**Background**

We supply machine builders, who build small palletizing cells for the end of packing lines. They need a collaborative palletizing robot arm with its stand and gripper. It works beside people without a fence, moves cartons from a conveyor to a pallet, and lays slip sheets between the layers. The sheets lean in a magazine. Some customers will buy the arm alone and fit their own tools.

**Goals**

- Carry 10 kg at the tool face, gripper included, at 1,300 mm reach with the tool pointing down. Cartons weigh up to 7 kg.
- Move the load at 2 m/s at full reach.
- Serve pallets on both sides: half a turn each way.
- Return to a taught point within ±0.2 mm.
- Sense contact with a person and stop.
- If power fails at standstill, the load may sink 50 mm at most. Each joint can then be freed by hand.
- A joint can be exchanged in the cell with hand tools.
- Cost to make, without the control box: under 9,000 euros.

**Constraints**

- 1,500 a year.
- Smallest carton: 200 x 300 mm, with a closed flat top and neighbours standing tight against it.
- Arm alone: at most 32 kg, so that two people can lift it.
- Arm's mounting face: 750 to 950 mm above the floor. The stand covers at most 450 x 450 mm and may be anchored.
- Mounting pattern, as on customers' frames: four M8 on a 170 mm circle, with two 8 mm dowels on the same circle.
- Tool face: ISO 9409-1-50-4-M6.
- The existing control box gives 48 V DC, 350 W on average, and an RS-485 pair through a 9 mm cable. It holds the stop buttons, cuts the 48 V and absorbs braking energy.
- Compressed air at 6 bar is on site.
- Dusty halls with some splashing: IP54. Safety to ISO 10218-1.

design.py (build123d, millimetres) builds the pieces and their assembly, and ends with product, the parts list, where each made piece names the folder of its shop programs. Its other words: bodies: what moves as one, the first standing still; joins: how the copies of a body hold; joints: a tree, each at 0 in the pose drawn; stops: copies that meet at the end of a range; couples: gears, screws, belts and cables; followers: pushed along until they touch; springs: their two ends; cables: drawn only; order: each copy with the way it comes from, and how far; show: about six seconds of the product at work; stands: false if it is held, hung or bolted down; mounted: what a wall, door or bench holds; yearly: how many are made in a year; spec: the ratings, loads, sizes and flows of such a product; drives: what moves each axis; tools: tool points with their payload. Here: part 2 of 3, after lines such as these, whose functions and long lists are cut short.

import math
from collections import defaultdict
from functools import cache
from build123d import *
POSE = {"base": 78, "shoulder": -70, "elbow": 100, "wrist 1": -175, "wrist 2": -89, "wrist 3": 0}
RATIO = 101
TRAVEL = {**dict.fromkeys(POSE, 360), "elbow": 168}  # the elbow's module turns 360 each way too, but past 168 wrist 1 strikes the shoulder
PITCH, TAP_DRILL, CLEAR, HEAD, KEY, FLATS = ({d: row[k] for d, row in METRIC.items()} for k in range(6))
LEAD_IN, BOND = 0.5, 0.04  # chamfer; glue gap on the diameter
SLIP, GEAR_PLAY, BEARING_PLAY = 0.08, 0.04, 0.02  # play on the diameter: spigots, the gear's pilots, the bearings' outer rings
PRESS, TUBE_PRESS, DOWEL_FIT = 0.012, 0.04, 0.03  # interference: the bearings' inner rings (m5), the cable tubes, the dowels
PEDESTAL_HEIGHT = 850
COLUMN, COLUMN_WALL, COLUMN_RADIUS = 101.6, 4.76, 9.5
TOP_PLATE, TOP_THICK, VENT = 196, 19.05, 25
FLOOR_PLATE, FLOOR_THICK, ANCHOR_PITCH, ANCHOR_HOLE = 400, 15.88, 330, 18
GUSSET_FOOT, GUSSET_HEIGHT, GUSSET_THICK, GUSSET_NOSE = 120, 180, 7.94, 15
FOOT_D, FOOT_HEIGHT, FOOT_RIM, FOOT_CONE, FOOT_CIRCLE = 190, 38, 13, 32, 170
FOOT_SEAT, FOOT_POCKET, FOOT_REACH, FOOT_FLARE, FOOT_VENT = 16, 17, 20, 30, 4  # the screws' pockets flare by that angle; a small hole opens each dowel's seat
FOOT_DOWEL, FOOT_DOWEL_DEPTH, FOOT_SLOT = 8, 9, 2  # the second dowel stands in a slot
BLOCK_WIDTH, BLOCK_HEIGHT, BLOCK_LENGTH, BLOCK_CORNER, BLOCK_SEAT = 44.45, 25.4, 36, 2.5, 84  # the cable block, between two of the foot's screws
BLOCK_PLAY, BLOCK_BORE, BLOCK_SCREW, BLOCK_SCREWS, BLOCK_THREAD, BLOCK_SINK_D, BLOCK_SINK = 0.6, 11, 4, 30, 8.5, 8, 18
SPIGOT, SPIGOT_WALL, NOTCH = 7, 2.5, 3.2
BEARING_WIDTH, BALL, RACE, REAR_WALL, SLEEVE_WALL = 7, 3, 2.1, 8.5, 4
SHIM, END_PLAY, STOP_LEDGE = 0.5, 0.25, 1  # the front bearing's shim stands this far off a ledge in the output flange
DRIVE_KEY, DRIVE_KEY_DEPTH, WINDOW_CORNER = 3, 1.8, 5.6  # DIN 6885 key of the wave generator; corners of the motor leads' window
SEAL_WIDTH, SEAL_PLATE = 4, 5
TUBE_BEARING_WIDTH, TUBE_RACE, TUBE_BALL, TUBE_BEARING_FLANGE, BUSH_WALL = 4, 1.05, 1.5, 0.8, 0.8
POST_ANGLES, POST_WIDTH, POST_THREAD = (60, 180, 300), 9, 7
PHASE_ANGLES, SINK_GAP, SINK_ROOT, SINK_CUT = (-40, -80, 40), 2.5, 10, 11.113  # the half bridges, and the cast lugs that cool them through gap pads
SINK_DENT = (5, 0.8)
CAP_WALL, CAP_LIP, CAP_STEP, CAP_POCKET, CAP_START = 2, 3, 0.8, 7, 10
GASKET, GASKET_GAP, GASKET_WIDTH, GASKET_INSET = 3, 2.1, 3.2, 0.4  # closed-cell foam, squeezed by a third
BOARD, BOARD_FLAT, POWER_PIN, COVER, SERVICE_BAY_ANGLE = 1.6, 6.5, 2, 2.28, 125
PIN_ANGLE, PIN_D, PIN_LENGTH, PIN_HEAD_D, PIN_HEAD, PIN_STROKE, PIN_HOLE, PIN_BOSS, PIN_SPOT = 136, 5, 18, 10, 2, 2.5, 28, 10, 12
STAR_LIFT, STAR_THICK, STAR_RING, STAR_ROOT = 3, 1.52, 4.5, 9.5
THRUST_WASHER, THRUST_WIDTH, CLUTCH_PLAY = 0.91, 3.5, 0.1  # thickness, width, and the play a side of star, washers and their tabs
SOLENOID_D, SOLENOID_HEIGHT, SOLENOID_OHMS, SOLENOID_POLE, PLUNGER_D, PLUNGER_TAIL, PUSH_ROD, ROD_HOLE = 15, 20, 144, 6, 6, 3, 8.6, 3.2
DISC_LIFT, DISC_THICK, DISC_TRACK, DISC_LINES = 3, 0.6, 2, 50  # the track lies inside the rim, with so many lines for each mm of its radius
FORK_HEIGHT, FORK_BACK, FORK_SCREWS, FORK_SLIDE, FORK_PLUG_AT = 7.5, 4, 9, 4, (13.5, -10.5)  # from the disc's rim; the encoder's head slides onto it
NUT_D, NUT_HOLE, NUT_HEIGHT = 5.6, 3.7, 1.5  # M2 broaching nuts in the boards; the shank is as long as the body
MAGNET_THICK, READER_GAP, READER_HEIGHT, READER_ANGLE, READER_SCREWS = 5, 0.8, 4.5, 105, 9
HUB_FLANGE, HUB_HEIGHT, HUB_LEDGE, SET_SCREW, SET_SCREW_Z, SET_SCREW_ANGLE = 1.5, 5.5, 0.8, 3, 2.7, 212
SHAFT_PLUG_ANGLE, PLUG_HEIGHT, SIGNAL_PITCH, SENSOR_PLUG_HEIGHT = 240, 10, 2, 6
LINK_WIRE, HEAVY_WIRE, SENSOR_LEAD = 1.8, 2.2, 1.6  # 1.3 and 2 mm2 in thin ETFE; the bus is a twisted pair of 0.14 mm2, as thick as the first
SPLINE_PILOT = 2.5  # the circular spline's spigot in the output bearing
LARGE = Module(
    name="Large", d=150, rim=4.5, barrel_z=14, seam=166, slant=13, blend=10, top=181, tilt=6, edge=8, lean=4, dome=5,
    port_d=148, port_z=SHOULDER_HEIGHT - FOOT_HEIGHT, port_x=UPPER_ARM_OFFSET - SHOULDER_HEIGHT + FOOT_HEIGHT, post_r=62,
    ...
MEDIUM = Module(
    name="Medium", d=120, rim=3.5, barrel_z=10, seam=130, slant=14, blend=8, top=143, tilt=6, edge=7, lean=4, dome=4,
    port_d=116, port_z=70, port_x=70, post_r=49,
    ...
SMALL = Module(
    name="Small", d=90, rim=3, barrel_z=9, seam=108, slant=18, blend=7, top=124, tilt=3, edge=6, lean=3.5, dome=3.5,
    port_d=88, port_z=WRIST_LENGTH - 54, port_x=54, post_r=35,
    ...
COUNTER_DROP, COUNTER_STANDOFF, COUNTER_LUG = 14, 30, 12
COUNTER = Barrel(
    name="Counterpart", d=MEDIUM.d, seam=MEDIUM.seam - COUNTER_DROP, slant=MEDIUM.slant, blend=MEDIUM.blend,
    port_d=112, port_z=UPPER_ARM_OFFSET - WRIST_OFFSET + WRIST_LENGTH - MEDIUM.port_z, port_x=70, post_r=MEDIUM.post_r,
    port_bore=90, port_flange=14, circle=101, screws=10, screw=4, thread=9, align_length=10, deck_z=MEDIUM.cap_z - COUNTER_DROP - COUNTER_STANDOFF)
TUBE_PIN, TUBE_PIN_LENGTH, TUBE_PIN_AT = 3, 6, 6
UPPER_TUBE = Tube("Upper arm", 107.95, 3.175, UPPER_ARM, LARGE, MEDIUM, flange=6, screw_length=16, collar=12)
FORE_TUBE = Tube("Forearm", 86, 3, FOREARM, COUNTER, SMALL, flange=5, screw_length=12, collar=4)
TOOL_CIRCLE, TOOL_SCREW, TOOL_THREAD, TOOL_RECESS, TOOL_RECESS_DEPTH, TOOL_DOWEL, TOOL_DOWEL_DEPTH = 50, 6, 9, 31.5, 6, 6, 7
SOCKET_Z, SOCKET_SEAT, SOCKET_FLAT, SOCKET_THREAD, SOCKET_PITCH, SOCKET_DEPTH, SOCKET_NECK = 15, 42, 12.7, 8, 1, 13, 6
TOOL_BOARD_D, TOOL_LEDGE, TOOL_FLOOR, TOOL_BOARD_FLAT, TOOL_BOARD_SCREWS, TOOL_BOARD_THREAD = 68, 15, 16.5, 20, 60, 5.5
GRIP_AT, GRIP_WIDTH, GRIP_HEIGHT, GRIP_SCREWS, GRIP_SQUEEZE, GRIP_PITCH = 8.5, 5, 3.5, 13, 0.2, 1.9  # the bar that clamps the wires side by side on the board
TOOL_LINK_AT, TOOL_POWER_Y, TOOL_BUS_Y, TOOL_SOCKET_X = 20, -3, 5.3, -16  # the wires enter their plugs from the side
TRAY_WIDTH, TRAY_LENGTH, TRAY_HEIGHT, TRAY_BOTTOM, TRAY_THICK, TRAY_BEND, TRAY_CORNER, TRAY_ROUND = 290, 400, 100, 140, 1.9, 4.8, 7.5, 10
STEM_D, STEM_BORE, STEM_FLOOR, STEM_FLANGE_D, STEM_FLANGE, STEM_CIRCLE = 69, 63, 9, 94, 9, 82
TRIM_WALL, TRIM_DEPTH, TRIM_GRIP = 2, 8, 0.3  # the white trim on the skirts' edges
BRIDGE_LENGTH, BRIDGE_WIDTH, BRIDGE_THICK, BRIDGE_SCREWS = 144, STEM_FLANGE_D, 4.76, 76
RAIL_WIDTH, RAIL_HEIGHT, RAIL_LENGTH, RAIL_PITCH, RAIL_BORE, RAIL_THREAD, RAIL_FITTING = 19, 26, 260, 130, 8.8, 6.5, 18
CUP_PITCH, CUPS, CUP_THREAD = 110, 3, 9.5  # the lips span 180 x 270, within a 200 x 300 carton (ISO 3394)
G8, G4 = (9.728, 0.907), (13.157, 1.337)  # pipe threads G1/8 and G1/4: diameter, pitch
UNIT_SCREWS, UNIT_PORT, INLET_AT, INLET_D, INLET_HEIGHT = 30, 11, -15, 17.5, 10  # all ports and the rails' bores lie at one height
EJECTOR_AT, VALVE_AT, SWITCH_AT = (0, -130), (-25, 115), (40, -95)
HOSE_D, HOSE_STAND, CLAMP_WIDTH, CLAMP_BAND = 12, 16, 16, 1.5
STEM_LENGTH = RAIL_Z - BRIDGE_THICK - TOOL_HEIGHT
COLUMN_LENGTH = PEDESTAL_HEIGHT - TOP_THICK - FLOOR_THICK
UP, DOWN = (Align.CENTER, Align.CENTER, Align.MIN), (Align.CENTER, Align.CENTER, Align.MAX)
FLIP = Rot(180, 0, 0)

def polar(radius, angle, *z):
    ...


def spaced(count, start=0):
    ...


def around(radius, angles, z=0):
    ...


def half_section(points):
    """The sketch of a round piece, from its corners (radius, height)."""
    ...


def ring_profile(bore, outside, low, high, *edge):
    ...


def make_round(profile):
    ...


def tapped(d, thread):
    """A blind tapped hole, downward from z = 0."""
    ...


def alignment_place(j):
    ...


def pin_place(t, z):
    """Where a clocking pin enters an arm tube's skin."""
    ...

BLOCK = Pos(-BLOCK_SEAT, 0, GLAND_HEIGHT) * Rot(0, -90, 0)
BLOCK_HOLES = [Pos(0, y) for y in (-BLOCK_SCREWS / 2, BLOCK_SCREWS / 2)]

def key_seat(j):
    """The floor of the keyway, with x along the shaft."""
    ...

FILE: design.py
def encoder_hub_profile(j):
    """z = 0 is the seat of the code disc. The ledge lies on the shaft's end, which sets the disc in the middle of its fork."""
    bore, boss = (j.tail_d + BEARING_PLAY) / 2, j.hub_d / 2
    return [(bore, -HUB_FLANGE, LEAD_IN), (boss + 2, -HUB_FLANGE, 0.3), (boss + 2, 0), (boss, 0), (boss, HUB_HEIGHT, 0.3),
            (j.shaft_bore / 2, HUB_HEIGHT, 0.3), (j.shaft_bore / 2, HUB_HEIGHT - HUB_LEDGE), (bore, HUB_HEIGHT - HUB_LEDGE)]


def set_screw_place(d, z):
    """The outer end of a set screw whose tip bears on that diameter."""
    return Rot(0, 0, SET_SCREW_ANGLE) * Pos(d / 2 + SET_SCREW, 0, z) * Rot(0, 90, 0)


def make_encoder_hub(j):
    with BuildPart() as hub:
        revolve(half_section(encoder_hub_profile(j)), Axis.Z)
        with Locations(set_screw_place(j.tail_d, SET_SCREW_Z)):
            Cylinder(SET_SCREW / 2, 8, mode=Mode.SUBTRACT)
    return hub.part


def make_drive_board(j):
    with BuildPart() as board:
        with BuildSketch():
            Circle(j.board_r)
            Circle(j.hub_d / 2 + 1, mode=Mode.SUBTRACT)
            with Locations((j.board_r, 0)):  # the wires from the port pass here
                Rectangle(2 * BOARD_FLAT, j.d, mode=Mode.SUBTRACT)
            with Locations(around(j.post_r, POST_ANGLES)):
                Circle(1.6, mode=Mode.SUBTRACT)
            with Locations(polar(j.pin_r, PIN_ANGLE)):
                Circle(ROD_HOLE / 2, mode=Mode.SUBTRACT)
            with Locations(fork_screws(j)):
                Circle(NUT_HOLE / 2, mode=Mode.SUBTRACT)
            for name, plug in (("motor", j.motor_plug), ("port power", j.power_plug), ("shaft power", j.power_plug)):
                with Locations(board_places(j)[name]), GridLocations(0, plug[1], 1, plug[0]):
                    Circle(POWER_PIN / 2, mode=Mode.SUBTRACT)
        extrude(amount=BOARD)
    return board.part


def board_places(j):
    """Where the plugs, the solenoid and the encoder's head stand on a drive board."""
    shaft_side, motor, power = Rot(0, 0, SHAFT_PLUG_ANGLE), 1.5 * j.motor_plug[1], j.power_plug[1]
    head = Rot(0, 0, 180) * Pos(j.disc_r, 0)
    return {"motor": Pos(j.plug_r, 0), "port power": Pos(j.plug_r, -motor - power - 2), "port bus": Pos(j.plug_r, motor + 4.5),
            "shaft power": shaft_side * Pos(j.plug_r + 2, -power), "shaft bus": shaft_side * Pos(j.plug_r + 2, 6),
            "sensor": Rot(0, 0, READER_ANGLE) * Pos(j.sensor_plug_r, 0), "solenoid": Rot(0, 0, PIN_ANGLE) * Pos(j.pin_r, 0),
            "head": head, "encoder": head * Pos(FORK_PLUG_AT) * Rot(0, 0, 90)}


def fork_screws(j):
    return [board_places(j)["head"] * Pos(FORK_BACK, y) for y in (-FORK_SCREWS / 2, FORK_SCREWS / 2)]


def reader_screws(j):
    return [Rot(0, 0, READER_ANGLE) * Pos(j.reader_r, y) for y in (-READER_SCREWS / 2, READER_SCREWS / 2)]


def make_cover_plate(j):
    bay = 0.7 * j.board_r
    with BuildPart() as plate:
        with BuildSketch() as outline:
            Circle(j.board_r - 1)
            with Locations(around(j.plug_r - 9 + bay, (0, SHAFT_PLUG_ANGLE))):  # the plugs stand in these bays
                Circle(bay, mode=Mode.SUBTRACT)
            with Locations(polar(j.reader_r + 5.5 + bay, SERVICE_BAY_ANGLE)):  # a finger reaches the brake's plunger and the reader's plug here
                Circle(bay, mode=Mode.SUBTRACT)
            fillet(outline.vertices(), 1.5)
            Circle(j.tube_bearing[1] / 2 + BEARING_PLAY / 2, mode=Mode.SUBTRACT)  # this bearing centres plate and reader on the magnet ring
            with Locations(around(j.post_r, POST_ANGLES)):
                Circle(1.6, mode=Mode.SUBTRACT)
            with Locations(reader_screws(j)):
                Circle(CLEAR[2] / 2, mode=Mode.SUBTRACT)
        extrude(amount=COVER)
    return plate.part


TOOL_PLUGS = {"power": (TOOL_LINK_AT, TOOL_POWER_Y), "bus": (TOOL_LINK_AT, TOOL_BUS_Y), "socket": (TOOL_SOCKET_X, 0)}
GRIP_HOLES = [Pos(GRIP_AT, y) for y in (-GRIP_SCREWS / 2, GRIP_SCREWS / 2)]


def make_tool_board():
    with BuildPart() as board:
        with BuildSketch():
            Circle(TOOL_BOARD_D / 2)
            with Locations((-TOOL_BOARD_FLAT - 10, 0)):
                Rectangle(20, TOOL_BOARD_D, mode=Mode.SUBTRACT)
            with PolarLocations(TOOL_BOARD_SCREWS / 2, 2, start_angle=90):
                Circle(CLEAR[2.5] / 2, mode=Mode.SUBTRACT)
            with Locations(GRIP_HOLES):
                Circle(NUT_HOLE / 2, mode=Mode.SUBTRACT)
        extrude(amount=BOARD)
    return board.part


# Pedestal

def make_floor_plate():
    with BuildPart() as plate:
        with BuildSketch():
            RectangleRounded(FLOOR_PLATE, FLOOR_PLATE, 20)
            with GridLocations(ANCHOR_PITCH, ANCHOR_PITCH, 2, 2):
                Circle(ANCHOR_HOLE / 2, mode=Mode.SUBTRACT)
        extrude(amount=FLOOR_THICK)
    return plate.part


def make_column():
    with BuildPart() as column:
        with BuildSketch():
            RectangleRounded(COLUMN, COLUMN, COLUMN_RADIUS)
            offset(amount=-COLUMN_WALL, mode=Mode.SUBTRACT)
        extrude(amount=COLUMN_LENGTH)
    return column.part


def make_gusset():
    with BuildPart() as gusset:
        with BuildSketch():
            Polygon((0, 10), (10, 0), (GUSSET_FOOT, 0), (GUSSET_FOOT, GUSSET_NOSE), (GUSSET_NOSE, GUSSET_HEIGHT), (0, GUSSET_HEIGHT), align=None)
        extrude(amount=GUSSET_THICK)
    return gusset.part


def make_top_plate():
    with BuildPart() as plate:
        with BuildSketch():
            RectangleRounded(TOP_PLATE, TOP_PLATE, 30)
            Circle(VENT / 2, mode=Mode.SUBTRACT)
            with PolarLocations(FOOT_CIRCLE / 2, 4, start_angle=45):
                Circle(4, mode=Mode.SUBTRACT)
            with PolarLocations(FOOT_CIRCLE / 2, 2, start_angle=90):
                Circle((FOOT_DOWEL - DOWEL_FIT) / 2, mode=Mode.SUBTRACT)
        extrude(amount=TOP_THICK)
    return plate.part


# Gripper

CUP_PLACES = [(x, (k - (CUPS - 1) / 2) * CUP_PITCH) for x in (-RAIL_PITCH / 2, RAIL_PITCH / 2) for k in range(CUPS)]
BRIDGE_HOLES = [(x, y) for x in (-RAIL_PITCH / 2, RAIL_PITCH / 2) for y in (-BRIDGE_SCREWS / 2, BRIDGE_SCREWS / 2)]
UNIT_HOLES = [(x, y + v) for x, y in (EJECTOR_AT, VALVE_AT, SWITCH_AT) for v in (-UNIT_SCREWS / 2, UNIT_SCREWS / 2)]


def stem_profile():
    spigot, neck = (TOOL_RECESS - SLIP) / 2, STEM_LENGTH - STEM_FLANGE
    return [(10, -4), (spigot, -4, LEAD_IN), (spigot, 0), (STEM_D / 2, 0, 1), (STEM_D / 2, neck, 1.5), (STEM_FLANGE_D / 2, neck, LEAD_IN), (STEM_FLANGE_D / 2, STEM_LENGTH, LEAD_IN),
            (STEM_BORE / 2, STEM_LENGTH, LEAD_IN), (STEM_BORE / 2, STEM_FLOOR), (10, STEM_FLOOR)]


def make_stem():
    with BuildPart() as stem:
        revolve(half_section(stem_profile()), Axis.Z)
        with PolarLocations(TOOL_CIRCLE / 2, 4, start_angle=45):
            Hole(CLEAR[TOOL_SCREW] / 2)
        with Locations((-TOOL_CIRCLE / 2, 0)):
            Hole((TOOL_DOWEL - DOWEL_FIT) / 2)
        with PolarLocations(STEM_CIRCLE / 2, 4, start_angle=45):
            Hole(2.5)
    return stem.part


def make_bridge():
    with BuildPart() as bridge:
        with BuildSketch():
            RectangleRounded(BRIDGE_LENGTH, BRIDGE_WIDTH, 6)
            Circle(STEM_BORE / 2, mode=Mode.SUBTRACT)
            with PolarLocations(STEM_CIRCLE / 2, 4, start_angle=45):
                Circle(CLEAR[5] / 2, mode=Mode.SUBTRACT)
            with Locations(BRIDGE_HOLES):
                Circle(CLEAR[4] / 2, mode=Mode.SUBTRACT)
        extrude(amount=BRIDGE_THICK)
    return bridge.part


def make_vacuum_rail():
    """An extruded manifold: its bore leads the vacuum to three cups."""
    top, core = UNIT_PORT, round(G4[0] - G4[1], 1) / 2
    port = make_round([(0, top), (G4[0] / 2, top), (G4[0] / 2, top - CUP_THREAD), (core, top - CUP_THREAD), (core, -1.5), (0, -1.5 - 0.6 * core)])
    with BuildPart() as rail:
        with BuildSketch(Plane.XZ):
            with Locations((0, top - RAIL_HEIGHT / 2)):
                Rectangle(RAIL_WIDTH, RAIL_HEIGHT)
            Circle(RAIL_BORE / 2, mode=Mode.SUBTRACT)
        extrude(amount=RAIL_LENGTH / 2, both=True)
        with Locations([Rot(side, 0, 0) * Pos(0, 0, RAIL_LENGTH / 2) for side in (90, -90)]):
            Cylinder(G8[0] / 2, 9, align=DOWN, mode=Mode.SUBTRACT)
        with GridLocations(0, CUP_PITCH, 1, CUPS):
            add(port, mode=Mode.SUBTRACT)
        add([place * FLIP * Pos(0, 0, RAIL_HEIGHT - top) * tapped(4, RAIL_THREAD) for place in GridLocations(0, BRIDGE_SCREWS, 1, 2)], mode=Mode.SUBTRACT)
    return rail.part


def make_tray():
    """A floor with four folded skirts, open at the corners. z = 0 is the outside of the floor."""
    with BuildPart() as tray:
        for plane, across, along in ((Plane.XZ, TRAY_WIDTH, TRAY_LENGTH), (Plane.YZ, TRAY_LENGTH, TRAY_WIDTH)):
            with BuildSketch(plane):
                with Locations((0, TRAY_HEIGHT)):
                    RectangleRounded(across, 2 * TRAY_HEIGHT, TRAY_BEND + TRAY_THICK)
                    RectangleRounded(across - 2 * TRAY_THICK, 2 * (TRAY_HEIGHT - TRAY_THICK), TRAY_BEND, mode=Mode.SUBTRACT)
                    Rectangle(across, TRAY_HEIGHT, align=(Align.CENTER, Align.MIN), mode=Mode.SUBTRACT)
            extrude(amount=along / 2 - TRAY_CORNER, both=True)
        fillet([edge for edge in tray.edges().group_by(Axis.Z)[-1] if edge.length < 2 * TRAY_THICK], TRAY_ROUND)
        with Locations(CUP_PLACES):
            Hole(6.75)
        with PolarLocations(STEM_CIRCLE / 2, 4, start_angle=45):  # the way to the bridge's screws
            Hole(6)
        with Locations([(x, -y) for x, y in UNIT_HOLES]):
            Hole(CLEAR[4] / 2)
    return tray.part


# Bought parts of a module

def make_flexspline(j):
    """A thin hat: its toothed end lies in the circular spline, and its brim is screwed to the housing."""
    r, brim_z, web_z = j.pitch_d / 2, j.seat_z - j.brim, j.seat_z - 1.6
    with BuildPart() as hat:
        revolve(half_section([(r - 0.6, j.hub_z + 0.6), (r, j.hub_z + 0.6), (r, web_z), (j.race_d / 2 + 2, web_z), (j.race_d / 2 + 2, brim_z), ((j.gear_d - GEAR_PLAY) / 2, brim_z),
                              ((j.gear_d - GEAR_PLAY) / 2, j.seat_z, LEAD_IN), (j.race_d / 2 + 2, j.seat_z), (j.race_d / 2 + 2, web_z + 0.6), (r - 0.6, web_z + 0.6)]), Axis.Z)
        with PolarLocations(j.gear_circle / 2, 12, start_angle=15):
            Hole(CLEAR[j.gear_screw] / 2)
    return hat.part


def make_circular_spline(j):
    """Its spigot centres it in the output bearing's inner ring, and its rim centres the output flange."""
    bore, rim, pilot, end = j.pitch_d / 2 + 0.3, (j.spline_d - BEARING_PLAY) / 2, (j.pilot_d - BEARING_PLAY) / 2, j.ring_z + SPLINE_PILOT
    with BuildPart() as ring:
        revolve(half_section([(bore, j.hub_z, LEAD_IN), (rim, j.hub_z, LEAD_IN), (rim, j.ring_z, LEAD_IN), (pilot, j.ring_z), (pilot, end, 0.3),
                              (bore + 0.7, end), (bore + 0.7, j.ring_z), (bore, j.ring_z)]), Axis.Z)
        with PolarLocations(j.spline_circle / 2, j.spline_screws):
            Hole(CLEAR[j.gear_screw] / 2)
    return ring.part


def make_wave_generator(j):
    """Its keyed hub slides on the shaft, and lies between a shoulder and the front bearing's inner ring."""
    bore, r, low, balls, nose = j.generator_d / 2, j.pitch_d / 2 - 0.9, j.hub_z + 0.6, j.pitch_d / 14, j.front_bearing_z + BEARING_WIDTH
    with BuildPart() as generator:
        revolve(half_section([(bore, nose, 0.3), (bore + 2.4, nose), (bore + 2.4, low), (r - 1 - balls, low), (r - 1 - balls, low + 1), (r - 1, low + 1), (r - 1, low),
                              (r, low), (r, j.ring_z, LEAD_IN), (bore, j.ring_z, 0.3)]), Axis.Z)
        with Locations(key_seat(j)):
            Box(2 * j.ring_z, DRIVE_KEY + BEARING_PLAY, DRIVE_KEY + 0.2, align=UP, mode=Mode.SUBTRACT)
    return generator.part


def make_drive_key(j):
    with BuildPart() as key:
        with BuildSketch():
            SlotOverall(j.key_length, DRIVE_KEY)
        extrude(amount=DRIVE_KEY)
    return key.part


def make_outer_ring(j):
    with BuildPart() as ring:
        revolve(half_section(ring_profile(j.race_d + 0.1, j.gear_d - GEAR_PLAY, j.ring_z + 1, j.seat_z - j.brim, LEAD_IN)), Axis.Z)
        with PolarLocations(j.gear_circle / 2, 12, start_angle=15):
            Hole(CLEAR[j.gear_screw] / 2)
    return ring.part


def spline_thread(j):
    return j.spline_screw_length - j.ring_z + 2


def make_inner_ring(j):
    floor = j.ring_z + SPLINE_PILOT + 0.5
    with BuildPart() as ring:
        revolve(half_section(ring_profile(j.pitch_d + 2, j.race_d, j.ring_z, j.seat_z - j.brim - 0.5, LEAD_IN)), Axis.Z)
        revolve(half_section([(0, j.ring_z), (j.pilot_d / 2 + 0.3, j.ring_z), (j.pilot_d / 2, j.ring_z + 0.3), (j.pilot_d / 2, floor), (0, floor)]), Axis.Z, mode=Mode.SUBTRACT)
        with Locations(around(j.spline_circle / 2, spaced(j.spline_screws), j.ring_z)):
            Cylinder(j.gear_screw / 2, spline_thread(j), align=UP, mode=Mode.SUBTRACT)
    return ring.part


def make_stator(j):
    with BuildPart() as stack:
        revolve(half_section(ring_profile(j.air_d, j.stator_d - BOND, 0, j.stack)), Axis.Z)
        with PolarLocations(j.air_d / 2, 18):
            Box(2.4, 1.2, j.stack, align=UP, mode=Mode.SUBTRACT)
    return stack.part


def make_windings(j):
    with BuildPart() as windings:
        for low in (-j.coil, j.stack):
            revolve(half_section(ring_profile(j.air_d + 2.6, j.stator_d - 4, low, low + j.coil, 1)), Axis.Z)
    return windings.part


def make_rotor(j):
    with BuildPart() as rotor:
        revolve(half_section(ring_profile(j.rotor_bore, j.air_d - 1.2, -2, j.stack + 2, 0.4)), Axis.Z)
        with PolarLocations(j.air_d / 2, 20):
            Box(4, 0.6, 3 * j.stack, mode=Mode.SUBTRACT)
    return rotor.part


def make_bearing_inner(j):
    # The row of balls is a bead on the inner ring
    with BuildPart() as ring:
        revolve(half_section(ring_profile(j.bearing[0], j.bearing[0] + 2 * RACE, 0, BEARING_WIDTH, 0.3)), Axis.Z)
        with Locations((0, 0, BEARING_WIDTH / 2)):
            Torus(j.bearing[0] / 2 + 3, BALL / 2)
    return ring.part


def make_bearing_outer(j):
    with BuildPart() as ring:
        revolve(half_section(ring_profile(j.bearing[1] - 2 * RACE, j.bearing[1], 0, BEARING_WIDTH, 0.3)), Axis.Z)
        with Locations((0, 0, BEARING_WIDTH / 2)):
            Torus(j.bearing[0] / 2 + 3, BALL / 2 + 0.04, mode=Mode.SUBTRACT)
    return ring.part


def make_tube_bearing_inner(j):
    """z = 0 is the underside of the outer ring's flange."""
    bore, top = j.tube_bearing[0], TUBE_BEARING_FLANGE
    with BuildPart() as ring:
        revolve(half_section(ring_profile(bore, bore + 2 * TUBE_RACE, top - TUBE_BEARING_WIDTH, top, 0.2)), Axis.Z)
        with Locations((0, 0, top - TUBE_BEARING_WIDTH / 2)):
            Torus(sum(j.tube_bearing) / 4, TUBE_BALL / 2)
    return ring.part


def make_tube_bearing_outer(j):
    r, top, low = j.tube_bearing[1] / 2, TUBE_BEARING_FLANGE, TUBE_BEARING_FLANGE - TUBE_BEARING_WIDTH
    with BuildPart() as ring:
        revolve(half_section([(r - TUBE_RACE, low), (r, low, 0.2), (r, 0), (r + 0.75, 0), (r + 0.75, top), (r - TUBE_RACE, top)]), Axis.Z)
        with Locations((0, 0, top - TUBE_BEARING_WIDTH / 2)):
            Torus(sum(j.tube_bearing) / 4, TUBE_BALL / 2 + 0.04, mode=Mode.SUBTRACT)
    return ring.part


def make_shim(j):
    return make_round(ring_profile(j.bearing[1] - 6, j.bearing[1] - 0.1, 0, SHIM))


def make_wave_spring(j):
    # At the working height; the closed ring is drawn with a gap
    thick, width, sections = j.wave["thick"], (j.wave_d - j.wave["bore"]) / 2, []
    for angle in spaced(12 * j.wave["waves"])[1:]:
        lift = thick / 2 + (j.wave["high"] - thick) * (1 + math.sin(math.radians(j.wave["waves"] * angle))) / 2
        sections.append(Face.make_rect(width, thick, Plane(polar((j.wave["bore"] + width) / 2, angle, lift), polar(1, angle, 0), polar(1, angle - 90, 0))))
    with BuildPart() as spring:
        loft(sections)
    return spring.part


def make_shaft_seal(j):
    lip, r = j.seal[0] / 2, j.seal[1] / 2
    return make_round([(lip, 0.5), (lip + 1, 0.5), (lip + 1.6, 3), (r - 1.2, 3), (r - 1.2, 0), (r, 0), (r, SEAL_WIDTH, 0.4), (lip + 0.8, SEAL_WIDTH), (lip, 1.2)])


def make_disc_spring(j):
    bore, r, thick, high = j.tail_d / 2 + 0.15, j.tail_d / 2 + 5.5, j.clutch["thick"], j.clutch["high"]
    return make_round([(bore, high - thick), (r - 0.6, 0), (r, 0), (r, thick), (bore + 0.6, high), (bore, high)])


def make_circlip(j):
    thick, groove = j.clip
    with BuildPart() as clip:
        with BuildSketch():
            with Locations((-0.4, 0)):
                Circle(groove / 2 + 1.9 * thick)
            with Locations([(groove / 2 + 1.9, y) for y in (-2.6, 2.6)]):
                Circle(2)
                Circle(0.85, mode=Mode.SUBTRACT)
            Circle(groove / 2, mode=Mode.SUBTRACT)
            Rectangle(groove, 1.6, align=(Align.MIN, Align.CENTER), mode=Mode.SUBTRACT)
        extrude(amount=thick)
    return clip.part


def make_solenoid():
    r, roof, bore = SOLENOID_D / 2, SOLENOID_HEIGHT - 1, PLUNGER_D / 2 + 0.05
    return make_round([(1.05, 0), (r, 0), (r, SOLENOID_HEIGHT, 0.5), (2.05, SOLENOID_HEIGHT), (2.05, roof), (bore, roof), (bore, SOLENOID_POLE), (1.05, SOLENOID_POLE)])


def make_plunger():
    """Push rod, armature, and the tail that stands out of the can."""
    tip, shoulder, tail = -PUSH_ROD, SOLENOID_HEIGHT - 1 - PIN_STROKE, SOLENOID_HEIGHT + PLUNGER_TAIL
    return make_round([(0, tip), (1, tip), (1, SOLENOID_POLE), (PLUNGER_D / 2, SOLENOID_POLE), (PLUNGER_D / 2, shoulder), (2, shoulder), (2, tail, 0.5), (0, tail)])


def make_gap_pad(j):
    """As squeezed, with the dent that the two switches of a half bridge make in it."""
    with BuildPart() as pad:
        with BuildSketch(Plane.YZ):
            Rectangle(POST_WIDTH, SINK_GAP, align=(Align.CENTER, Align.MIN))
            with Locations((0, SINK_GAP)):
                Rectangle(*SINK_DENT, align=(Align.CENTER, Align.MAX), mode=Mode.SUBTRACT)
        extrude(amount=j.board_r - j.pin_r - 1)
    return pad.part


def make_code_disc(j):
    return make_round(ring_profile(j.hub_d + 0.2, 2 * j.disc_r, 0, DISC_THICK))


def make_encoder_head():
    """A light fork; the code disc's rim runs at x = 0."""
    with BuildPart() as head:
        with Locations((2, 0, 0)):
            Box(10, 14, FORK_HEIGHT, align=UP)
        chamfer(head.edges().filter_by(Axis.Z), 1)
        with Locations((-4, 0, DISC_LIFT + DISC_THICK / 2)):
            Box(9.6, 14, 1.8, mode=Mode.SUBTRACT)
        with Locations((FORK_BACK, 0)), GridLocations(0, FORK_SCREWS, 1, 2):
            Hole(CLEAR[2] / 2)
    return head.part


def make_magnet_ring(j):
    with BuildPart() as ring:
        revolve(half_section(ring_profile(j.tube_bearing[0], 2 * j.reader_r, 0, MAGNET_THICK, 0.15)), Axis.Z)
        with Locations((0, 0, MAGNET_THICK / 2)):
            Cylinder(SET_SCREW / 2, j.reader_r + 1, rotation=(0, 90, 0), align=UP, mode=Mode.SUBTRACT)
    return ring.part


def make_reader():
    with BuildPart() as reader:
        Box(8, 14, READER_HEIGHT, align=DOWN)
        with GridLocations(0, READER_SCREWS, 1, 2):
            Cylinder(1, 4.1, align=DOWN, mode=Mode.SUBTRACT)
    return reader.part


def make_plug(pins, pitch, depth, height):
    """A board socket with its keyed plug latched in; the pins lie along y."""
    with BuildPart() as plug:
        Box(depth, pins * pitch + 1.5, 0.6 * height, align=UP)
        Box(depth - 1.2, pins * pitch + 0.3, height, align=UP)
        with Locations((depth / 2 - 0.3, 0, 0.35 * height)):
            Box(1.6, 2.4, 0.55 * height, align=UP)
    return plug.part


def make_power_plug(pins, pitch, depth, height):
    """A board socket with a round plug for each pole, which passes the cable tubes on its wire. One pole is a pin and the other a sleeve, so they can't be swapped."""
    with BuildPart() as plug:
        Box(depth, pins * pitch + 1.5, 0.6 * height, align=UP)
        with GridLocations(0, pitch, 1, pins):
            Cylinder(pitch / 2 - 0.1, height, align=UP)
    return plug.part


def make_side_plug(pins, pitch, depth, height, single=False):
    """A socket that lies on the board, with its plug, or a single round plug for each pole, latched in. The wires enter at x = 0."""
    with BuildPart() as plug:
        with Locations((depth, 0)):
            Box(depth - 2, pins * pitch + 1.5, height, align=(Align.MAX, Align.CENTER, Align.MIN))
        with BuildSketch(Plane.YZ), Locations((0, height / 2)):
            if single:
                with GridLocations(pitch, 0, pins, 1):
                    Circle(pitch / 2 - 0.1)
            else:
                Rectangle(pins * pitch + 0.3, height - 1.2)
        extrude(amount=depth)
    return plug.part


def make_wire_grip():
    """A strain relief bar; its groove is shallower than the wires are thick."""
    with BuildPart() as bar:
        with BuildSketch():
            SlotCenterToCenter(GRIP_SCREWS, GRIP_WIDTH, rotation=90)
            with GridLocations(0, GRIP_SCREWS, 1, 2):
                Circle(CLEAR[2] / 2, mode=Mode.SUBTRACT)
        extrude(amount=GRIP_HEIGHT)
        Box(GRIP_WIDTH, 3 * GRIP_PITCH + 0.5, LINK_WIRE - GRIP_SQUEEZE, align=UP, mode=Mode.SUBTRACT)
    return bar.part


def make_mouth_bush(j):
    """It lines a mouth of the cable tube, where the wires twist."""
    r = j.tube_bore / 2 + 0.04
    return make_round([(r - BUSH_WALL, -BUSH_WALL, 0.5), (r + 0.8, -BUSH_WALL), (r + 0.8, 0), (r, 0), (r, 6, 0.4), (r - BUSH_WALL, 6)])


# Bought fittings

def make_fitting(thread, length, flats, hexagon, nose, height, bore):
    """A fitting that is screwed in, with its shoulder on z = 0: thread, hexagon and round nose."""
    with BuildPart() as fitting:
        with BuildSketch():
            RegularPolygon(flats / 2, 6, major_radius=False)
        extrude(amount=hexagon)
        revolve(half_section([(0, -length), (thread / 2, -length, 0.5), (thread / 2, 0), (nose / 2, hexagon / 2), (nose / 2, height, nose / 9), (0, height)]), Axis.Z)
        if bore:
            Hole(bore / 2)
    return fitting.part


def make_tool_plug():
    return make_round([(SOCKET_THREAD / 2, 0), (5.5, 0, 0.4), (5.5, 9), (4.5, 9), (4.5, 20), (3, 28), (0, 28), (0, 6), (SOCKET_THREAD / 2, 6)])


BELLOWS_D = 50  # lip diameter, free
BELLOWS_H = 37  # height of the rubber
BELLOWS_NECK = 8  # height of the neck
BELLOWS_WALL = 2.8  # wall thickness at the neck
BELLOWS_POST = 11  # diameter of the spigot that holds the cup
BELLOWS_FOLDS = 1  # full folds above the lip: 1 is sold as 1.5 folds, 2 as 2.5
BELLOWS_FOLD = 46.0  # diameter of the folds
BELLOWS_DT = 13.16  # thread diameter, major
BELLOWS_PITCH = 1.337  # thread pitch
BELLOWS_LT = 9.5  # thread length
BELLOWS_HEX = 17  # width across flats
BELLOWS_HEX_H = 6  # height of the hexagon
BELLOWS_BORE = 6  # suction bore

def make_bellows_fitting():
    up, down = (Align.CENTER, Align.CENTER, Align.MIN), (Align.CENTER, Align.CENTER, Align.MAX)
    with BuildPart() as fitting:
        with BuildSketch():
            RegularPolygon(BELLOWS_HEX / 2, 6, major_radius=False)
        extrude(amount=-BELLOWS_HEX_H)
        Cylinder(BELLOWS_DT / 2, BELLOWS_LT, align=up)
        chamfer(fitting.faces().sort_by(Axis.Z)[-1].edges(), BELLOWS_PITCH * 0.6)
        Cylinder(BELLOWS_POST / 2, BELLOWS_HEX_H + BELLOWS_NECK, align=down)  # the spigot in the cup's neck
        Cylinder(BELLOWS_BORE / 2, 100, mode=Mode.SUBTRACT)
    return fitting.part


def make_bellows_cup():
    top, r = -BELLOWS_HEX_H, BELLOWS_POST / 2 + BELLOWS_WALL
    pitch = (BELLOWS_H - BELLOWS_NECK) / (BELLOWS_FOLDS + 0.6)
    outside = [(r, top), (r, top - BELLOWS_NECK)]
    for k in range(BELLOWS_FOLDS):  # out to the fold, in to the next waist
        z = top - BELLOWS_NECK - k * pitch
        outside += [(BELLOWS_FOLD / 2, z - 0.45 * pitch), (BELLOWS_FOLD / 2, z - 0.55 * pitch), (r + 0.12 * BELLOWS_D, z - pitch)]
    outside += [(BELLOWS_D / 2, top - BELLOWS_H)]
    with BuildPart() as cup:
        with BuildSketch(Plane.XZ):
            with BuildLine():
                Polyline(*outside, *[(x - BELLOWS_WALL, z) for x, z in reversed(outside)], close=True)
            make_face()
        revolve(axis=Axis.Z)
    return cup.part


def make_air_unit(width, length, height, ports, inlet=False):
    """A pneumatic block on two M4 threads, with push-in ports: (x, y, the way that each faces, its diameter)."""
    with BuildPart() as unit:
        Box(width, length, height, align=DOWN)
        chamfer(unit.edges().filter_by(Axis.Y).group_by(Axis.Z)[0], 2)
        for x, y, angle, d in ports:
            with Locations(Pos(x, y, -UNIT_PORT) * Rot(0, 0, angle) * Rot(0, 90, 0)):
                Cylinder(d / 2, 8, align=UP)
        if inlet:
            with Locations((0, INLET_AT, -height)):
                Cylinder(INLET_D / 2, INLET_HEIGHT, align=DOWN)
        with GridLocations(0, UNIT_SCREWS, 1, 2):
            Cylinder(2, 8, align=DOWN, mode=Mode.SUBTRACT)
    return unit.part


def make_edge_trim(skirt):
    """A U-shaped strip that grips a skirt's edge, which lies at z = 0."""
    with BuildPart() as trim:
        with BuildSketch(Plane.XZ):
            with Locations((0, (TRIM_WALL - TRIM_DEPTH) / 2)):
                RectangleRounded(TRAY_THICK + 2 * TRIM_WALL, TRIM_WALL + TRIM_DEPTH, 1.5)
            Rectangle(TRAY_THICK - TRIM_GRIP, TRIM_DEPTH, align=(Align.CENTER, Align.MAX), mode=Mode.SUBTRACT)
        extrude(amount=skirt / 2 - TRAY_CORNER - TRAY_ROUND, both=True)
    return trim.part


def make_hose_clamp(t):
    """A strap round an arm tube, with an eye for the hose."""
    eye = t.d / 2 + HOSE_STAND
    with BuildPart() as clamp:
        with BuildSketch():
            Circle(t.d / 2 + CLAMP_BAND)
            SlotCenterPoint((eye - 10, 0), (eye, 0), HOSE_D + 9)
            Circle(t.d / 2 - 0.15, mode=Mode.SUBTRACT)
            with Locations((eye, 0)):
                Circle(HOSE_D / 2 + 0.5, mode=Mode.SUBTRACT)
        extrude(amount=CLAMP_WIDTH / 2, both=True)
    return clamp.part


# Fasteners

@cache
def make_cap_screw(d, length):
    with BuildPart() as screw:
        revolve(half_section([(0, -length), (d / 2, -length, 0.12 * d), (d / 2, 0), (HEAD[d] / 2, 0), (HEAD[d] / 2, d, 0.1 * d), (0, d)]), Axis.Z)
        with BuildSketch(Plane.XY.offset(d)):
            RegularPolygon(KEY[d] / 2, 6, major_radius=False)
        extrude(amount=-0.55 * d, mode=Mode.SUBTRACT)
    return screw.part


WASHER = {3: (6, 0.5), 4: (8, 0.8), 6: (11, 1.6)}  # ISO 10673 type S


def make_coupling_screw(j):
    """A hexagon screw with its captive washer, which bears on z = 0."""
    d, (washer, thick) = j.screw, WASHER[j.screw]
    with BuildPart() as screw:
        revolve(half_section([(0, thick - j.screw_length), (d / 2, thick - j.screw_length, 0.12 * d), (d / 2, 0), (washer / 2, 0), (washer / 2, thick), (0, thick)]), Axis.Z)
        with BuildSketch(Plane.XY.offset(thick)):
            RegularPolygon(FLATS[d] / 2, 6, major_radius=False, rotation=30)
        extrude(amount=round(0.67 * d, 1))
    return screw.part


@cache
def make_standoff(length):
    with BuildPart() as standoff:
        with BuildSketch():
            RegularPolygon(FLATS[3] / 2, 6, major_radius=False, rotation=30)
        extrude(amount=length)
        Cylinder(1.5, 6, align=DOWN)
        with Locations((0, 0, length)):
            Cylinder(1.5, min(length - 0.8, 6), align=DOWN, mode=Mode.SUBTRACT)
    return standoff.part


def make_board_nut():
    """Its shoulder lies under the board at z = 0, and its knurled shank cuts into the hole."""
    shank = (NUT_HOLE + TUBE_PRESS) / 2  # the knurl is left off
    return make_round([(1, -NUT_HEIGHT), (NUT_D / 2, -NUT_HEIGHT, 0.2), (NUT_D / 2, 0), (shank, 0), (shank, NUT_HEIGHT, 0.2), (1, NUT_HEIGHT)])


def make_set_screw():
    with BuildPart() as screw:
        revolve(half_section([(0, -SET_SCREW), (SET_SCREW / 2, -SET_SCREW, 0.36), (SET_SCREW / 2, 0), (0, 0)]), Axis.Z)
        with BuildSketch():
            RegularPolygon(0.75, 6, major_radius=False)
        extrude(amount=-1.2, mode=Mode.SUBTRACT)
    return screw.part


def make_spring_pin():
    with BuildPart() as pin:
        revolve(half_section(ring_profile(0.6 * TUBE_PIN, TUBE_PIN, -TUBE_PIN_LENGTH, 0, 0.2)), Axis.Z)
        with Locations((TUBE_PIN / 2, 0)):
            Box(TUBE_PIN, 0.4, TUBE_PIN_LENGTH, align=DOWN, mode=Mode.SUBTRACT)
    return pin.part


def make_dowel(d, length):
    return make_round([(0, 0), (d / 2, 0, 0.1 * d), (d / 2, length, 0.1 * d), (0, length)])



def turned(angle):
    return Rot(0, 0, angle)


FOOT = Pos(0, 0, PEDESTAL_HEIGHT) * turned(180)
BASE_OUTPUT = FOOT * Pos(0, 0, FOOT_HEIGHT)
BASE = BASE_OUTPUT * turned(POSE["base"])
SHOULDER = BASE * LARGE.port * turned(POSE["shoulder"] + 270)
UPPER_ROOT = SHOULDER * LARGE.port
UPPER_TIP = UPPER_ROOT * Pos(0, 0, UPPER_TUBE.span) * FLIP
ELBOW = UPPER_TIP * MEDIUM.port.inverse()
ELBOW_OUTPUT = ELBOW * turned(POSE["elbow"] + 180)
COUNTERPART = ELBOW_OUTPUT * FLIP
FORE_ROOT = COUNTERPART * COUNTER.port
FORE_TIP = FORE_ROOT * Pos(0, 0, FORE_TUBE.span) * FLIP
WRIST_1 = FORE_TIP * SMALL.port.inverse()
WRIST_2 = WRIST_1 * turned(90 - POSE["wrist 1"]) * SMALL.port.inverse()
WRIST_3 = WRIST_2 * turned(180 - POSE["wrist 2"]) * SMALL.port.inverse()
TOOL_OUTPUT = WRIST_3 * turned(-POSE["wrist 3"])
TOOL = TOOL_OUTPUT * FLIP
TOOL_SEAT = TOOL * Pos(0, 0, TOOL_LEDGE) * FLIP  # the underside of the tool board

# For each axis: its size, the frames of its housing and of its output, and the links that these belong to
AXES = {"base": (LARGE, BASE, BASE_OUTPUT, "shoulder link", "pedestal"),
        "shoulder": (LARGE, SHOULDER, BASE * LARGE.port, "upper arm", "shoulder link"),
        "elbow": (MEDIUM, ELBOW, ELBOW_OUTPUT, "upper arm", "forearm"),
        "wrist 1": (SMALL, WRIST_1, WRIST_2 * SMALL.port, "forearm", "wrist 1 link"),
        "wrist 2": (SMALL, WRIST_2, WRIST_3 * SMALL.port, "wrist 1 link", "wrist 2 link"),
        "wrist 3": (SMALL, WRIST_3, TOOL_OUTPUT, "wrist 2 link", "tool")}

places, bodies = defaultdict(list), defaultdict(list)
joins, joints, couples, followers, drives, stops, springs, cables, order = ([] for _ in range(9))


def put(piece, body, place):
    """Notes a copy of a piece, and gives its name."""
    places[piece].append(place)
    bodies[body].append(f"{piece}-{len(places[piece])}")
    return bodies[body][-1]


def copies(piece, shape):
    return [place * shape for place in places[piece]]


def point(frame, x=0, y=0, z=0):
    return [round(v, 4) for v in (frame * Pos(x, y, z)).position]


def way(frame, x=0, y=0, z=1):
    return [round(v, 7) for v in ((frame * Pos(x, y, z)).position - frame.position).normalized()]


def step(names, frame, travel):
    """A step of assembly along the frame's z; with a negative travel it comes from below."""
    return {"put": [names] if isinstance(names, str) else names, "from": way(frame, z=math.copysign(1, travel)), "travel": abs(travel)}


def group(name, first, *steps):
    order.append({"group": name, "steps": [{"put": [first]}, *steps]})
    return f"@{name}"


def route(body, frame, *stations):
    """Points of a cable, each a place and a heading in the frame."""
    return [[body, point(frame, *at), way(frame, *heading)] for at, heading in stations]


def backward(through):
    return [[body, at, [-v for v in heading]] for body, at, heading in reversed(through)]


def cable(d, colour, through):
    cables.append({"d": d, "finish": f"{colour} plastic", "through": through})


RISE, FALL, OUTWARD, INWARD, AHEAD, BACK = (0, 0, 1), (0, 0, -1), (1, 0, 0), (-1, 0, 0), (0, 1, 0), (0, -1, 0)


def arch(j, y):
    """From a plug on the port's side over the board's edge and down past it."""
    top = j.parts_z + PLUG_HEIGHT
    return [((j.plug_r, y, top), RISE), ((j.plug_r + j.arch, y, top + j.arch), OUTWARD), ((j.riser_x, y, top), FALL), ((j.riser_x, y, j.board_z), FALL)]


def close_cap(j, frame, body, casting):
    """Gasket, cap and screws, and their steps."""
    gasket = put(f"{j.name} gasket", body, frame * j.seam_plane.location * Pos(GASKET_INSET, 0))
    joins.append([gasket, casting, "glue"])  # its adhesive back
    cap = put(f"{j.name} cap", body, frame)
    screws = [put("Cap screw", body, frame * place) for place in around(j.post_r, POST_ANGLES, j.cap_z + CAP_WALL)]
    return [step(gasket, frame, 60), step(cap, frame, 60), step(screws, frame, 30)]


def build_module(axis):
    """Places the pieces of one joint module, and lists its joins, joints, drive, wires and assembly."""
    j, frame, output, case, driven = AXES[axis]
    motor, brake, catch, clutch, far = f"{axis} rotor", f"{axis} brake", f"{axis} pin", f"{axis} star", j.top

    def own(piece, body, z=0, at=frame):
        return put(f"{j.name} {piece}", body, at * Pos(0, 0, z))

    # Motor
    housing, stator, windings = own("housing", case), own("stator", case, j.stack_z), own("windings", case, j.stack_z)
    shaft, rotor = own("motor shaft", motor), own("rotor", motor, j.stack_z)
    rear = [own("bearing inner ring", motor, j.rear_z), own("bearing outer ring", case, j.rear_z)]
    front = [own("bearing inner ring", motor, j.front_bearing_z), own("bearing outer ring", driven, j.front_bearing_z)]
    seal_plate, seal = own("seal plate", case, j.seat_z), own("shaft seal", case, j.seat_z)

    # Gear and output
    flexspline, generator, spline = own("flexspline", case), own("wave generator", motor), own("circular spline", driven, at=output)
    rings = [own("output bearing outer ring", case), own("output bearing inner ring", driven, at=output)]
    gear_screws = [own("gear screw", case, at=frame * place * FLIP) for place in around(j.gear_circle / 2, spaced(12, 15), j.ring_z + 1)]
    flange, tube = own("output flange", driven, at=output), own("cable tube", driven, at=output)
    key = own("drive key", motor, at=frame * key_seat(j))
    mouth, top_mouth = own("cable bush", driven, -SPIGOT, output), own("cable bush", driven, -j.tube_end, output * FLIP)
    shim, wave = own("bearing shim", driven, j.front_bearing_z - SHIM), own("wave spring", driven, j.wave_z)
    spline_screws = [own("output screw", driven, at=output * place * FLIP) for place in around(j.spline_circle / 2, spaced(j.spline_screws))]

    # Brake, drawn released: the solenoid holds the pin's head down, under the star's teeth
    guide = frame * Pos(*polar(j.pin_r, PIN_ANGLE, j.pin_z))
    pin, spring = put("Long brake pin" if j is LARGE else "Brake pin", catch, guide), put("Brake spring", case, guide * Pos(0, 0, -PIN_HOLE))
    star = own("brake star", clutch, j.star_z, frame * turned(PIN_ANGLE + 180 / j.arms))
    washers = [own("thrust washer", motor, z) for z in (j.clutch_z, j.star_z + STAR_THICK, j.clip_z - THRUST_WASHER)]
    disc_springs = [own("disc spring", motor, at=frame * Pos(0, 0, j.springs_z) * side) for side in (FLIP, Pos())]
    clip = own("circlip", motor, j.clip_z, frame * turned(180))  # its back bridges the tabs' slot

    # Board, encoders and cover plate
    on_board = {name: frame * Pos(0, 0, j.parts_z) * place for name, place in board_places(j).items()}
    board = own("drive board", case, j.board_z)
    plugs = [put(j.connector(name.split()[-1]), case, on_board[name]) for name in ("motor", "port power", "port bus", "shaft power", "shaft bus", "sensor", "encoder")]
    solenoid, plunger = put("Brake solenoid", case, on_board["solenoid"]), put("Solenoid plunger", brake, on_board["solenoid"])
    hub, disc, head = own("encoder hub", motor, j.disc_z), own("code disc", motor, j.disc_z), put("Encoder head", case, on_board["head"])
    nuts, head_screws = ([put(piece, case, frame * Pos(0, 0, z) * place) for place in fork_screws(j)] for piece, z in (("Board nut", j.board_z), ("Encoder screw", j.parts_z + FORK_HEIGHT)))
    magnet = own("magnet ring", driven, j.magnet_z, frame * turned(SET_SCREW_ANGLE))
    hub_seat, magnet_seat = frame * set_screw_place(j.tail_d, j.disc_z + SET_SCREW_Z), frame * set_screw_place(j.tube_bearing[0], j.magnet_z + MAGNET_THICK / 2)
    hub_screw, magnet_screw = put("Set screw", motor, hub_seat), put("Set screw", driven, magnet_seat)
    cover = own("cover plate", case, j.cover_z)
    steady = [own("tube bearing inner ring", driven, j.cover_z + COVER), own("tube bearing outer ring", case, j.cover_z + COVER)]
    pads = [own("gap pad", case, at=frame * place) for place in around(j.pin_r, PHASE_ANGLES, j.board_z - SINK_GAP) if j.heavy]
    reader = put("Output encoder reader", case, frame * turned(READER_ANGLE) * Pos(j.reader_r, 0, j.cover_z))
    small_screws = [put("Reader screw", case, frame * Pos(0, 0, j.cover_z + COVER) * place) for place in reader_screws(j)]
    low, high = ([put(f"Standoff {length}", case, frame * place) for place in around(j.post_r, POST_ANGLES, z)] for length, z in zip(j.standoffs, (j.parts_z, j.cover_z + COVER)))

    joins.extend([a, b, "glue"] for a, b in ((stator, housing), (rotor, shaft), (seal_plate, housing), (steady[1], cover), (disc, hub)))  # the disc in a jig
    joins.extend([pad, housing, "glue"] for pad in pads)  # their adhesive side
    joins.extend([a, b, "press"] for a, b in ((rear[0], shaft), (front[0], shaft), (key, shaft), (seal, seal_plate), (tube, flange), (mouth, tube), (top_mouth, tube)))
    joins.extend([nut, board, "press"] for nut in nuts)
    joins.extend([part, board, "solder"] for part in (*plugs, solenoid))

    # The housings of base and shoulder turn on their outputs; the wrists count their angles about the outward axis
    on_output = axis in ("base", "shoulder")
    line = {"at": point(frame, z=j.ring_z + j.ring_width / 2), "axis": way(frame, z=-1 if j is SMALL else 1)}
    joints.append({"name": axis, "type": "hinge", "on": driven if on_output else case, "moves": case if on_output else driven, **line,
                   "range": [-TRAVEL[axis] - POSE[axis], TRAVEL[axis] - POSE[axis]]})
    joints.append({"name": motor, "type": "hinge", "on": case, "moves": motor, **line, "at": point(frame, z=j.rear_z + BEARING_WIDTH / 2)})
    joints.append({"name": clutch, "type": "hinge", "on": motor, "moves": clutch, **line, "at": point(frame, z=j.star_z), "holds_by": [washers[1], star]})  # slips under overload
    joints.append({"name": brake, "type": "slide", "on": case, "moves": brake, "at": point(guide), "axis": way(frame), "range": [0, PIN_STROKE], "holds_by": [plunger, solenoid]})
    joints.append({"name": catch, "type": "slide", "on": case, "moves": catch, "at": point(guide), "axis": way(frame), "range": [0, PIN_STROKE]})
    followers.append({"joint": catch, "between": [pin, plunger], "toward": 1})
    couples.append({"follows": motor, "drive": axis, "ratio": -RATIO if on_output else RATIO, "between": [generator, flexspline if on_output else spline], "unit": True})
    drives.append({"joint": axis, "by": [stator, rotor], "rated": j.rated, "peak": j.peak, "speed": j.speed, "brake": True})
    stops.extend({"joint": brake, "at": end, "between": [plunger, solenoid]} for end in (0, PIN_STROKE))
    springs.append({"copy": spring, "from": [case, point(guide, z=-PIN_HOLE)], "to": [catch, point(guide, z=-PIN_LENGTH)]})

    coil_r, coil_z = (j.air_d + j.stator_d) / 4, j.stack_z + j.stack + j.coil  # the leads leave the end winding along the axis
    for k, colour in zip((-1, 0, 1), ("blue", "green", "yellow")):
        y = k * j.motor_plug[1]
        cable(j.motor_wire, colour, route(case, frame, *arch(j, y), ((j.riser_x, y, coil_z + 2 * j.arch), FALL), ((j.riser_x - j.arch, y, coil_z + j.arch), INWARD),
                                          ((coil_r + j.arch, y, coil_z + j.arch), INWARD), ((coil_r, y, coil_z), FALL)))
    level = j.cover_z - READER_HEIGHT / 2
    cable(SENSOR_LEAD, "grey", route(case, frame * turned(READER_ANGLE), ((j.reader_r + 4, 0, level), OUTWARD), ((j.sensor_plug_r - 6.5, 0, level), OUTWARD),
                                     ((j.sensor_plug_r, 0, j.parts_z + SENSOR_PLUG_HEIGHT), FALL)))
    start, end = Vector(FORK_BACK, 0, FORK_HEIGHT), Vector(*FORK_PLUG_AT, FORK_HEIGHT)
    crest = (start + end) / 2 + (0, 0, (end - start).length / 2)
    cable(SENSOR_LEAD, "grey", route(case, on_board["head"], (start, RISE), (crest, end - start), (end, FALL), ((*FORK_PLUG_AT, SENSOR_PLUG_HEIGHT), FALL)))

    shaft_set = group(f"{axis} shaft", shaft, step(rotor, frame, far), step(rear, frame, far))
    seal_set = group(f"{axis} seal", seal_plate, step(seal, frame, -20))
    flange_set = group(f"{axis} flange", flange, step(tube, frame, 30), step(mouth, frame, -20), step(wave, frame, far), step(shim, frame, far))
    board_set = group(f"{axis} board", board, step(nuts, frame, -10), step(plugs, frame, 20), step([solenoid, plunger], frame, 40))
    disc_set = group(f"{axis} disc", hub, step(disc, frame, 20), step(hub_screw, hub_seat, 10))
    magnet_set = group(f"{axis} magnet", magnet, step(magnet_screw, magnet_seat, 10))
    cover_set = group(f"{axis} cover", cover, step(steady, frame, 20), step(reader, frame, -20), step(small_screws, frame, 20))
    motor_steps = [step(names, frame, -far) for names in ([stator, windings], shaft_set, seal_set)] + [step(key, frame * key_seat(j), 5)]
    gear_steps = [step(names, frame, -far) for names in (flexspline, rings, gear_screws, spline, generator, front, flange_set, spline_screws)]
    # The board is screwed down on its pads before the disc comes, and only then is the head slid over the disc's rim; it comes off first again,
    #   so that nothing bears on the glass. Hub and magnet ring are pushed down on their shoulders.
    clutch_stack = (washers[0], star, washers[1], *disc_springs, washers[2], clip)
    board_steps = [step(names, frame, 90) for names in (spring, pin, *clutch_stack, pads, board_set, low, disc_set) if names]
    slide_in = {"put": [head], "path": [[FORK_SLIDE * v for v in way(on_board["head"], *OUTWARD)], [90 * v for v in way(frame)]]}
    cover_steps = [step(names, frame, 90) for names in (head_screws, magnet_set, cover_set, high, top_mouth)]
    return group(f"{axis} module", housing, *motor_steps, *gear_steps, *board_steps, slide_in, *cover_steps)


def coupling_screws(j, face, body):
    """The hexagon screws, which are preset in their face before the keyhole flange comes."""
    return step([put(f"{j.name} coupling screw", body, face * place) for place in around(j.circle / 2, j.screw_angles, j.rim)], face, 30)


def alignment_screw(j, face, body):
    place = face * alignment_place(j)
    return step(put(f"{MEDIUM.name if j is COUNTER else j.name} alignment screw", body, place), place, 25)


def couple(name, j, face, body, ring_body, carrier, has_keyholes=False):
    """Brings a group onto a coupling, twists it home, locks it, and closes the screws' gap with the two rings."""
    side = 1 if has_keyholes else -1
    order.append({**step(name, face, side * 40), "turn": {"at": point(face), "axis": way(face), "angle": -side * j.twist}})
    order.append(alignment_screw(j, face, body))
    slide, flat = (put(f"{j.name} {ring} ring", ring_body, face * Pos(0, 0, j.rim)) for ring in ("slide", "flat"))
    joins.extend([[flat, carrier, "press"], [flat, slide, "press"]])
    order.extend(step(ring, face, 10) for ring in (slide, flat))  # both are parked on the barrel before the coupling is made; only their last move is listed


def build_tube(t, root, tip, body):
    """Bonds an arm tube on its flanges, pins them before the glue sets, and screws it to its port."""
    flange, tube, end = put(f"{t.name} root flange", body, root), put(f"{t.name} tube", body, root * Pos(0, 0, t.start)), put(f"{t.name} tip flange", body, tip)
    screws = [put(f"{t.name} screw", body, root * place) for place in around(t.root.circle / 2, t.root.screw_angles, t.flange)]
    joins.extend([[tube, flange, "glue"], [tube, end, "glue"]])
    pins = [put("Tube pin", body, root * pin_place(t, t.start + z)) for z in (TUBE_PIN_AT, t.length - TUBE_PIN_AT)]
    joins.extend([pin, tube, "press"] for pin in pins)
    bonded = group(f"{t.name} tube set", flange, step(tube, root, 40), step(end, root, 40), step(pins, root * pin_place(t, 0), 20))
    order.extend([step(bonded, root, 30), alignment_screw(t.root, root, body), step(screws, root, 30)])
    return end


def build_pedestal():
    body, floor = "pedestal", Pos(0, 0, 0)
    plate, column = put("Floor plate", body, floor), put("Column", body, Pos(0, 0, FLOOR_THICK))
    top = put("Top plate", body, Pos(0, 0, PEDESTAL_HEIGHT - TOP_THICK))
    gussets = [put("Gusset", body, place * Rot(90, 0, 0) * Pos(0, 0, -GUSSET_THICK / 2)) for place in around(COLUMN / 2, spaced(4), FLOOR_THICK)]
    joins.extend([a, b, "weld"] for a, b in ((column, plate), (top, column), *((gusset, other) for gusset in gussets for other in (plate, column))))  # MAG fillets
    dowels = [put("Foot dowel", body, FOOT * place) for place in around(FOOT_CIRCLE / 2, (90, 270), -8)]
    joins.extend([dowel, top, "press"] for dowel in dowels)
    block = FOOT * BLOCK
    block_screws = [put("Block screw", body, block * place * Pos(0, 0, BLOCK_LENGTH - BLOCK_SINK)) for place in BLOCK_HOLES]
    order.extend([{"put": [plate]}, step(column, floor, 50), step(gussets, floor, 900), step(top, floor, 50), step(dowels, floor, 30)])
    foot = group("foot", put("Foot", body, FOOT), step(put("Cable block", body, block), block, 20), step(block_screws, block, 50),
                 step(put("Cable gland", body, block * Pos(0, 0, BLOCK_LENGTH)), block, 40))
    screws = [put("Foot screw", body, FOOT * place) for place in around(FOOT_CIRCLE / 2, spaced(4, 45), FOOT_SEAT)]
    order.extend([step(foot, floor, 30), step(screws, floor, 60), coupling_screws(LARGE, BASE_OUTPUT, body)])


def build_tool_flange():
    body, seat, side = "tool", TOOL_SEAT, TOOL * Pos(-SOCKET_SEAT, 0, SOCKET_Z) * Rot(0, -90, 0)
    board = put("Tool board", body, seat)
    plugs = [put(f"Tool {name} connector", body, seat * Pos(x, y, BOARD)) for name, (x, y) in TOOL_PLUGS.items()]
    screws = [put("Tool board screw", body, seat * place) for place in around(TOOL_BOARD_SCREWS / 2, (90, 270), BOARD)]
    grip = put("Wire grip", body, seat * Pos(GRIP_AT, 0, BOARD))
    nuts, grip_screws = ([put(piece, body, seat * Pos(0, 0, z) * place) for place in GRIP_HOLES] for piece, z in (("Board nut", 0), ("Grip screw", BOARD + GRIP_HEIGHT)))
    joins.extend([plug, board, "solder"] for plug in plugs)
    joins.extend([nut, board, "press"] for nut in nuts)
    cable(2, "grey", route(body, TOOL, ((TOOL_SOCKET_X - 2, 0, TOOL_LEDGE - BOARD - 1.6), INWARD), ((6 - SOCKET_SEAT, 0, SOCKET_Z - 1.5), INWARD)))
    fitted = group("tool board", board, step(nuts, seat, -10), step(plugs, seat, 20))
    return group("tool flange", put("Tool flange", body, TOOL), step(put("Tool socket", body, side), side, 20), step(fitted, seat, 30), step(screws, seat, 30),
                 step(grip, seat, 30), step(grip_screws, seat, 30), coupling_screws(SMALL, TOOL_OUTPUT, body))


def build_arm():
    couple(build_module("base"), LARGE, BASE_OUTPUT, "pedestal", "shoulder link", "Large housing-1", has_keyholes=True)
    order.append(coupling_screws(LARGE, BASE * LARGE.port, "shoulder link"))
    couple(build_module("shoulder"), LARGE, BASE * LARGE.port, "shoulder link", "upper arm", "Large housing-2", has_keyholes=True)

    def couple_by_port(axis, ring_body, carrier):
        j, frame, _, case, _ = AXES[axis]
        ready = group(f"{axis} with screws", build_module(axis), coupling_screws(j, frame * j.port, case))
        couple(ready, j, frame * j.port, case, ring_body, carrier)

    tip = build_tube(UPPER_TUBE, UPPER_ROOT, UPPER_TIP, "upper arm")
    couple_by_port("elbow", "upper arm", tip)
    standoffs = [put(f"Standoff {COUNTER_STANDOFF}", "forearm", COUNTERPART * place) for place in around(COUNTER.post_r, POST_ANGLES, COUNTER.deck_z)]
    counterpart = group("counterpart", put("Elbow counterpart", "forearm", COUNTERPART), step(standoffs, COUNTERPART, 60), coupling_screws(MEDIUM, ELBOW_OUTPUT, "forearm"))
    couple(counterpart, MEDIUM, ELBOW_OUTPUT, "forearm", "upper arm", "Medium housing-1")
    couple_by_port("wrist 1", "forearm", build_tube(FORE_TUBE, FORE_ROOT, FORE_TIP, "forearm"))
    couple_by_port("wrist 2", "forearm", "Small housing-1")
    couple_by_port("wrist 3", "wrist 1 link", "Small housing-2")
    couple(build_tool_flange(), SMALL, TOOL_OUTPUT, "tool", "wrist 2 link", "Small housing-3")
    for (j, frame, _, case, _), number in zip(AXES.values(), (1, 2, 1, 1, 2, 3)):
        order.extend(close_cap(j, frame, case, f"{j.name} housing-{number}"))
    order.extend(close_cap(MEDIUM, COUNTERPART * Pos(0, 0, -COUNTER_DROP), "forearm", "Elbow counterpart-1"))
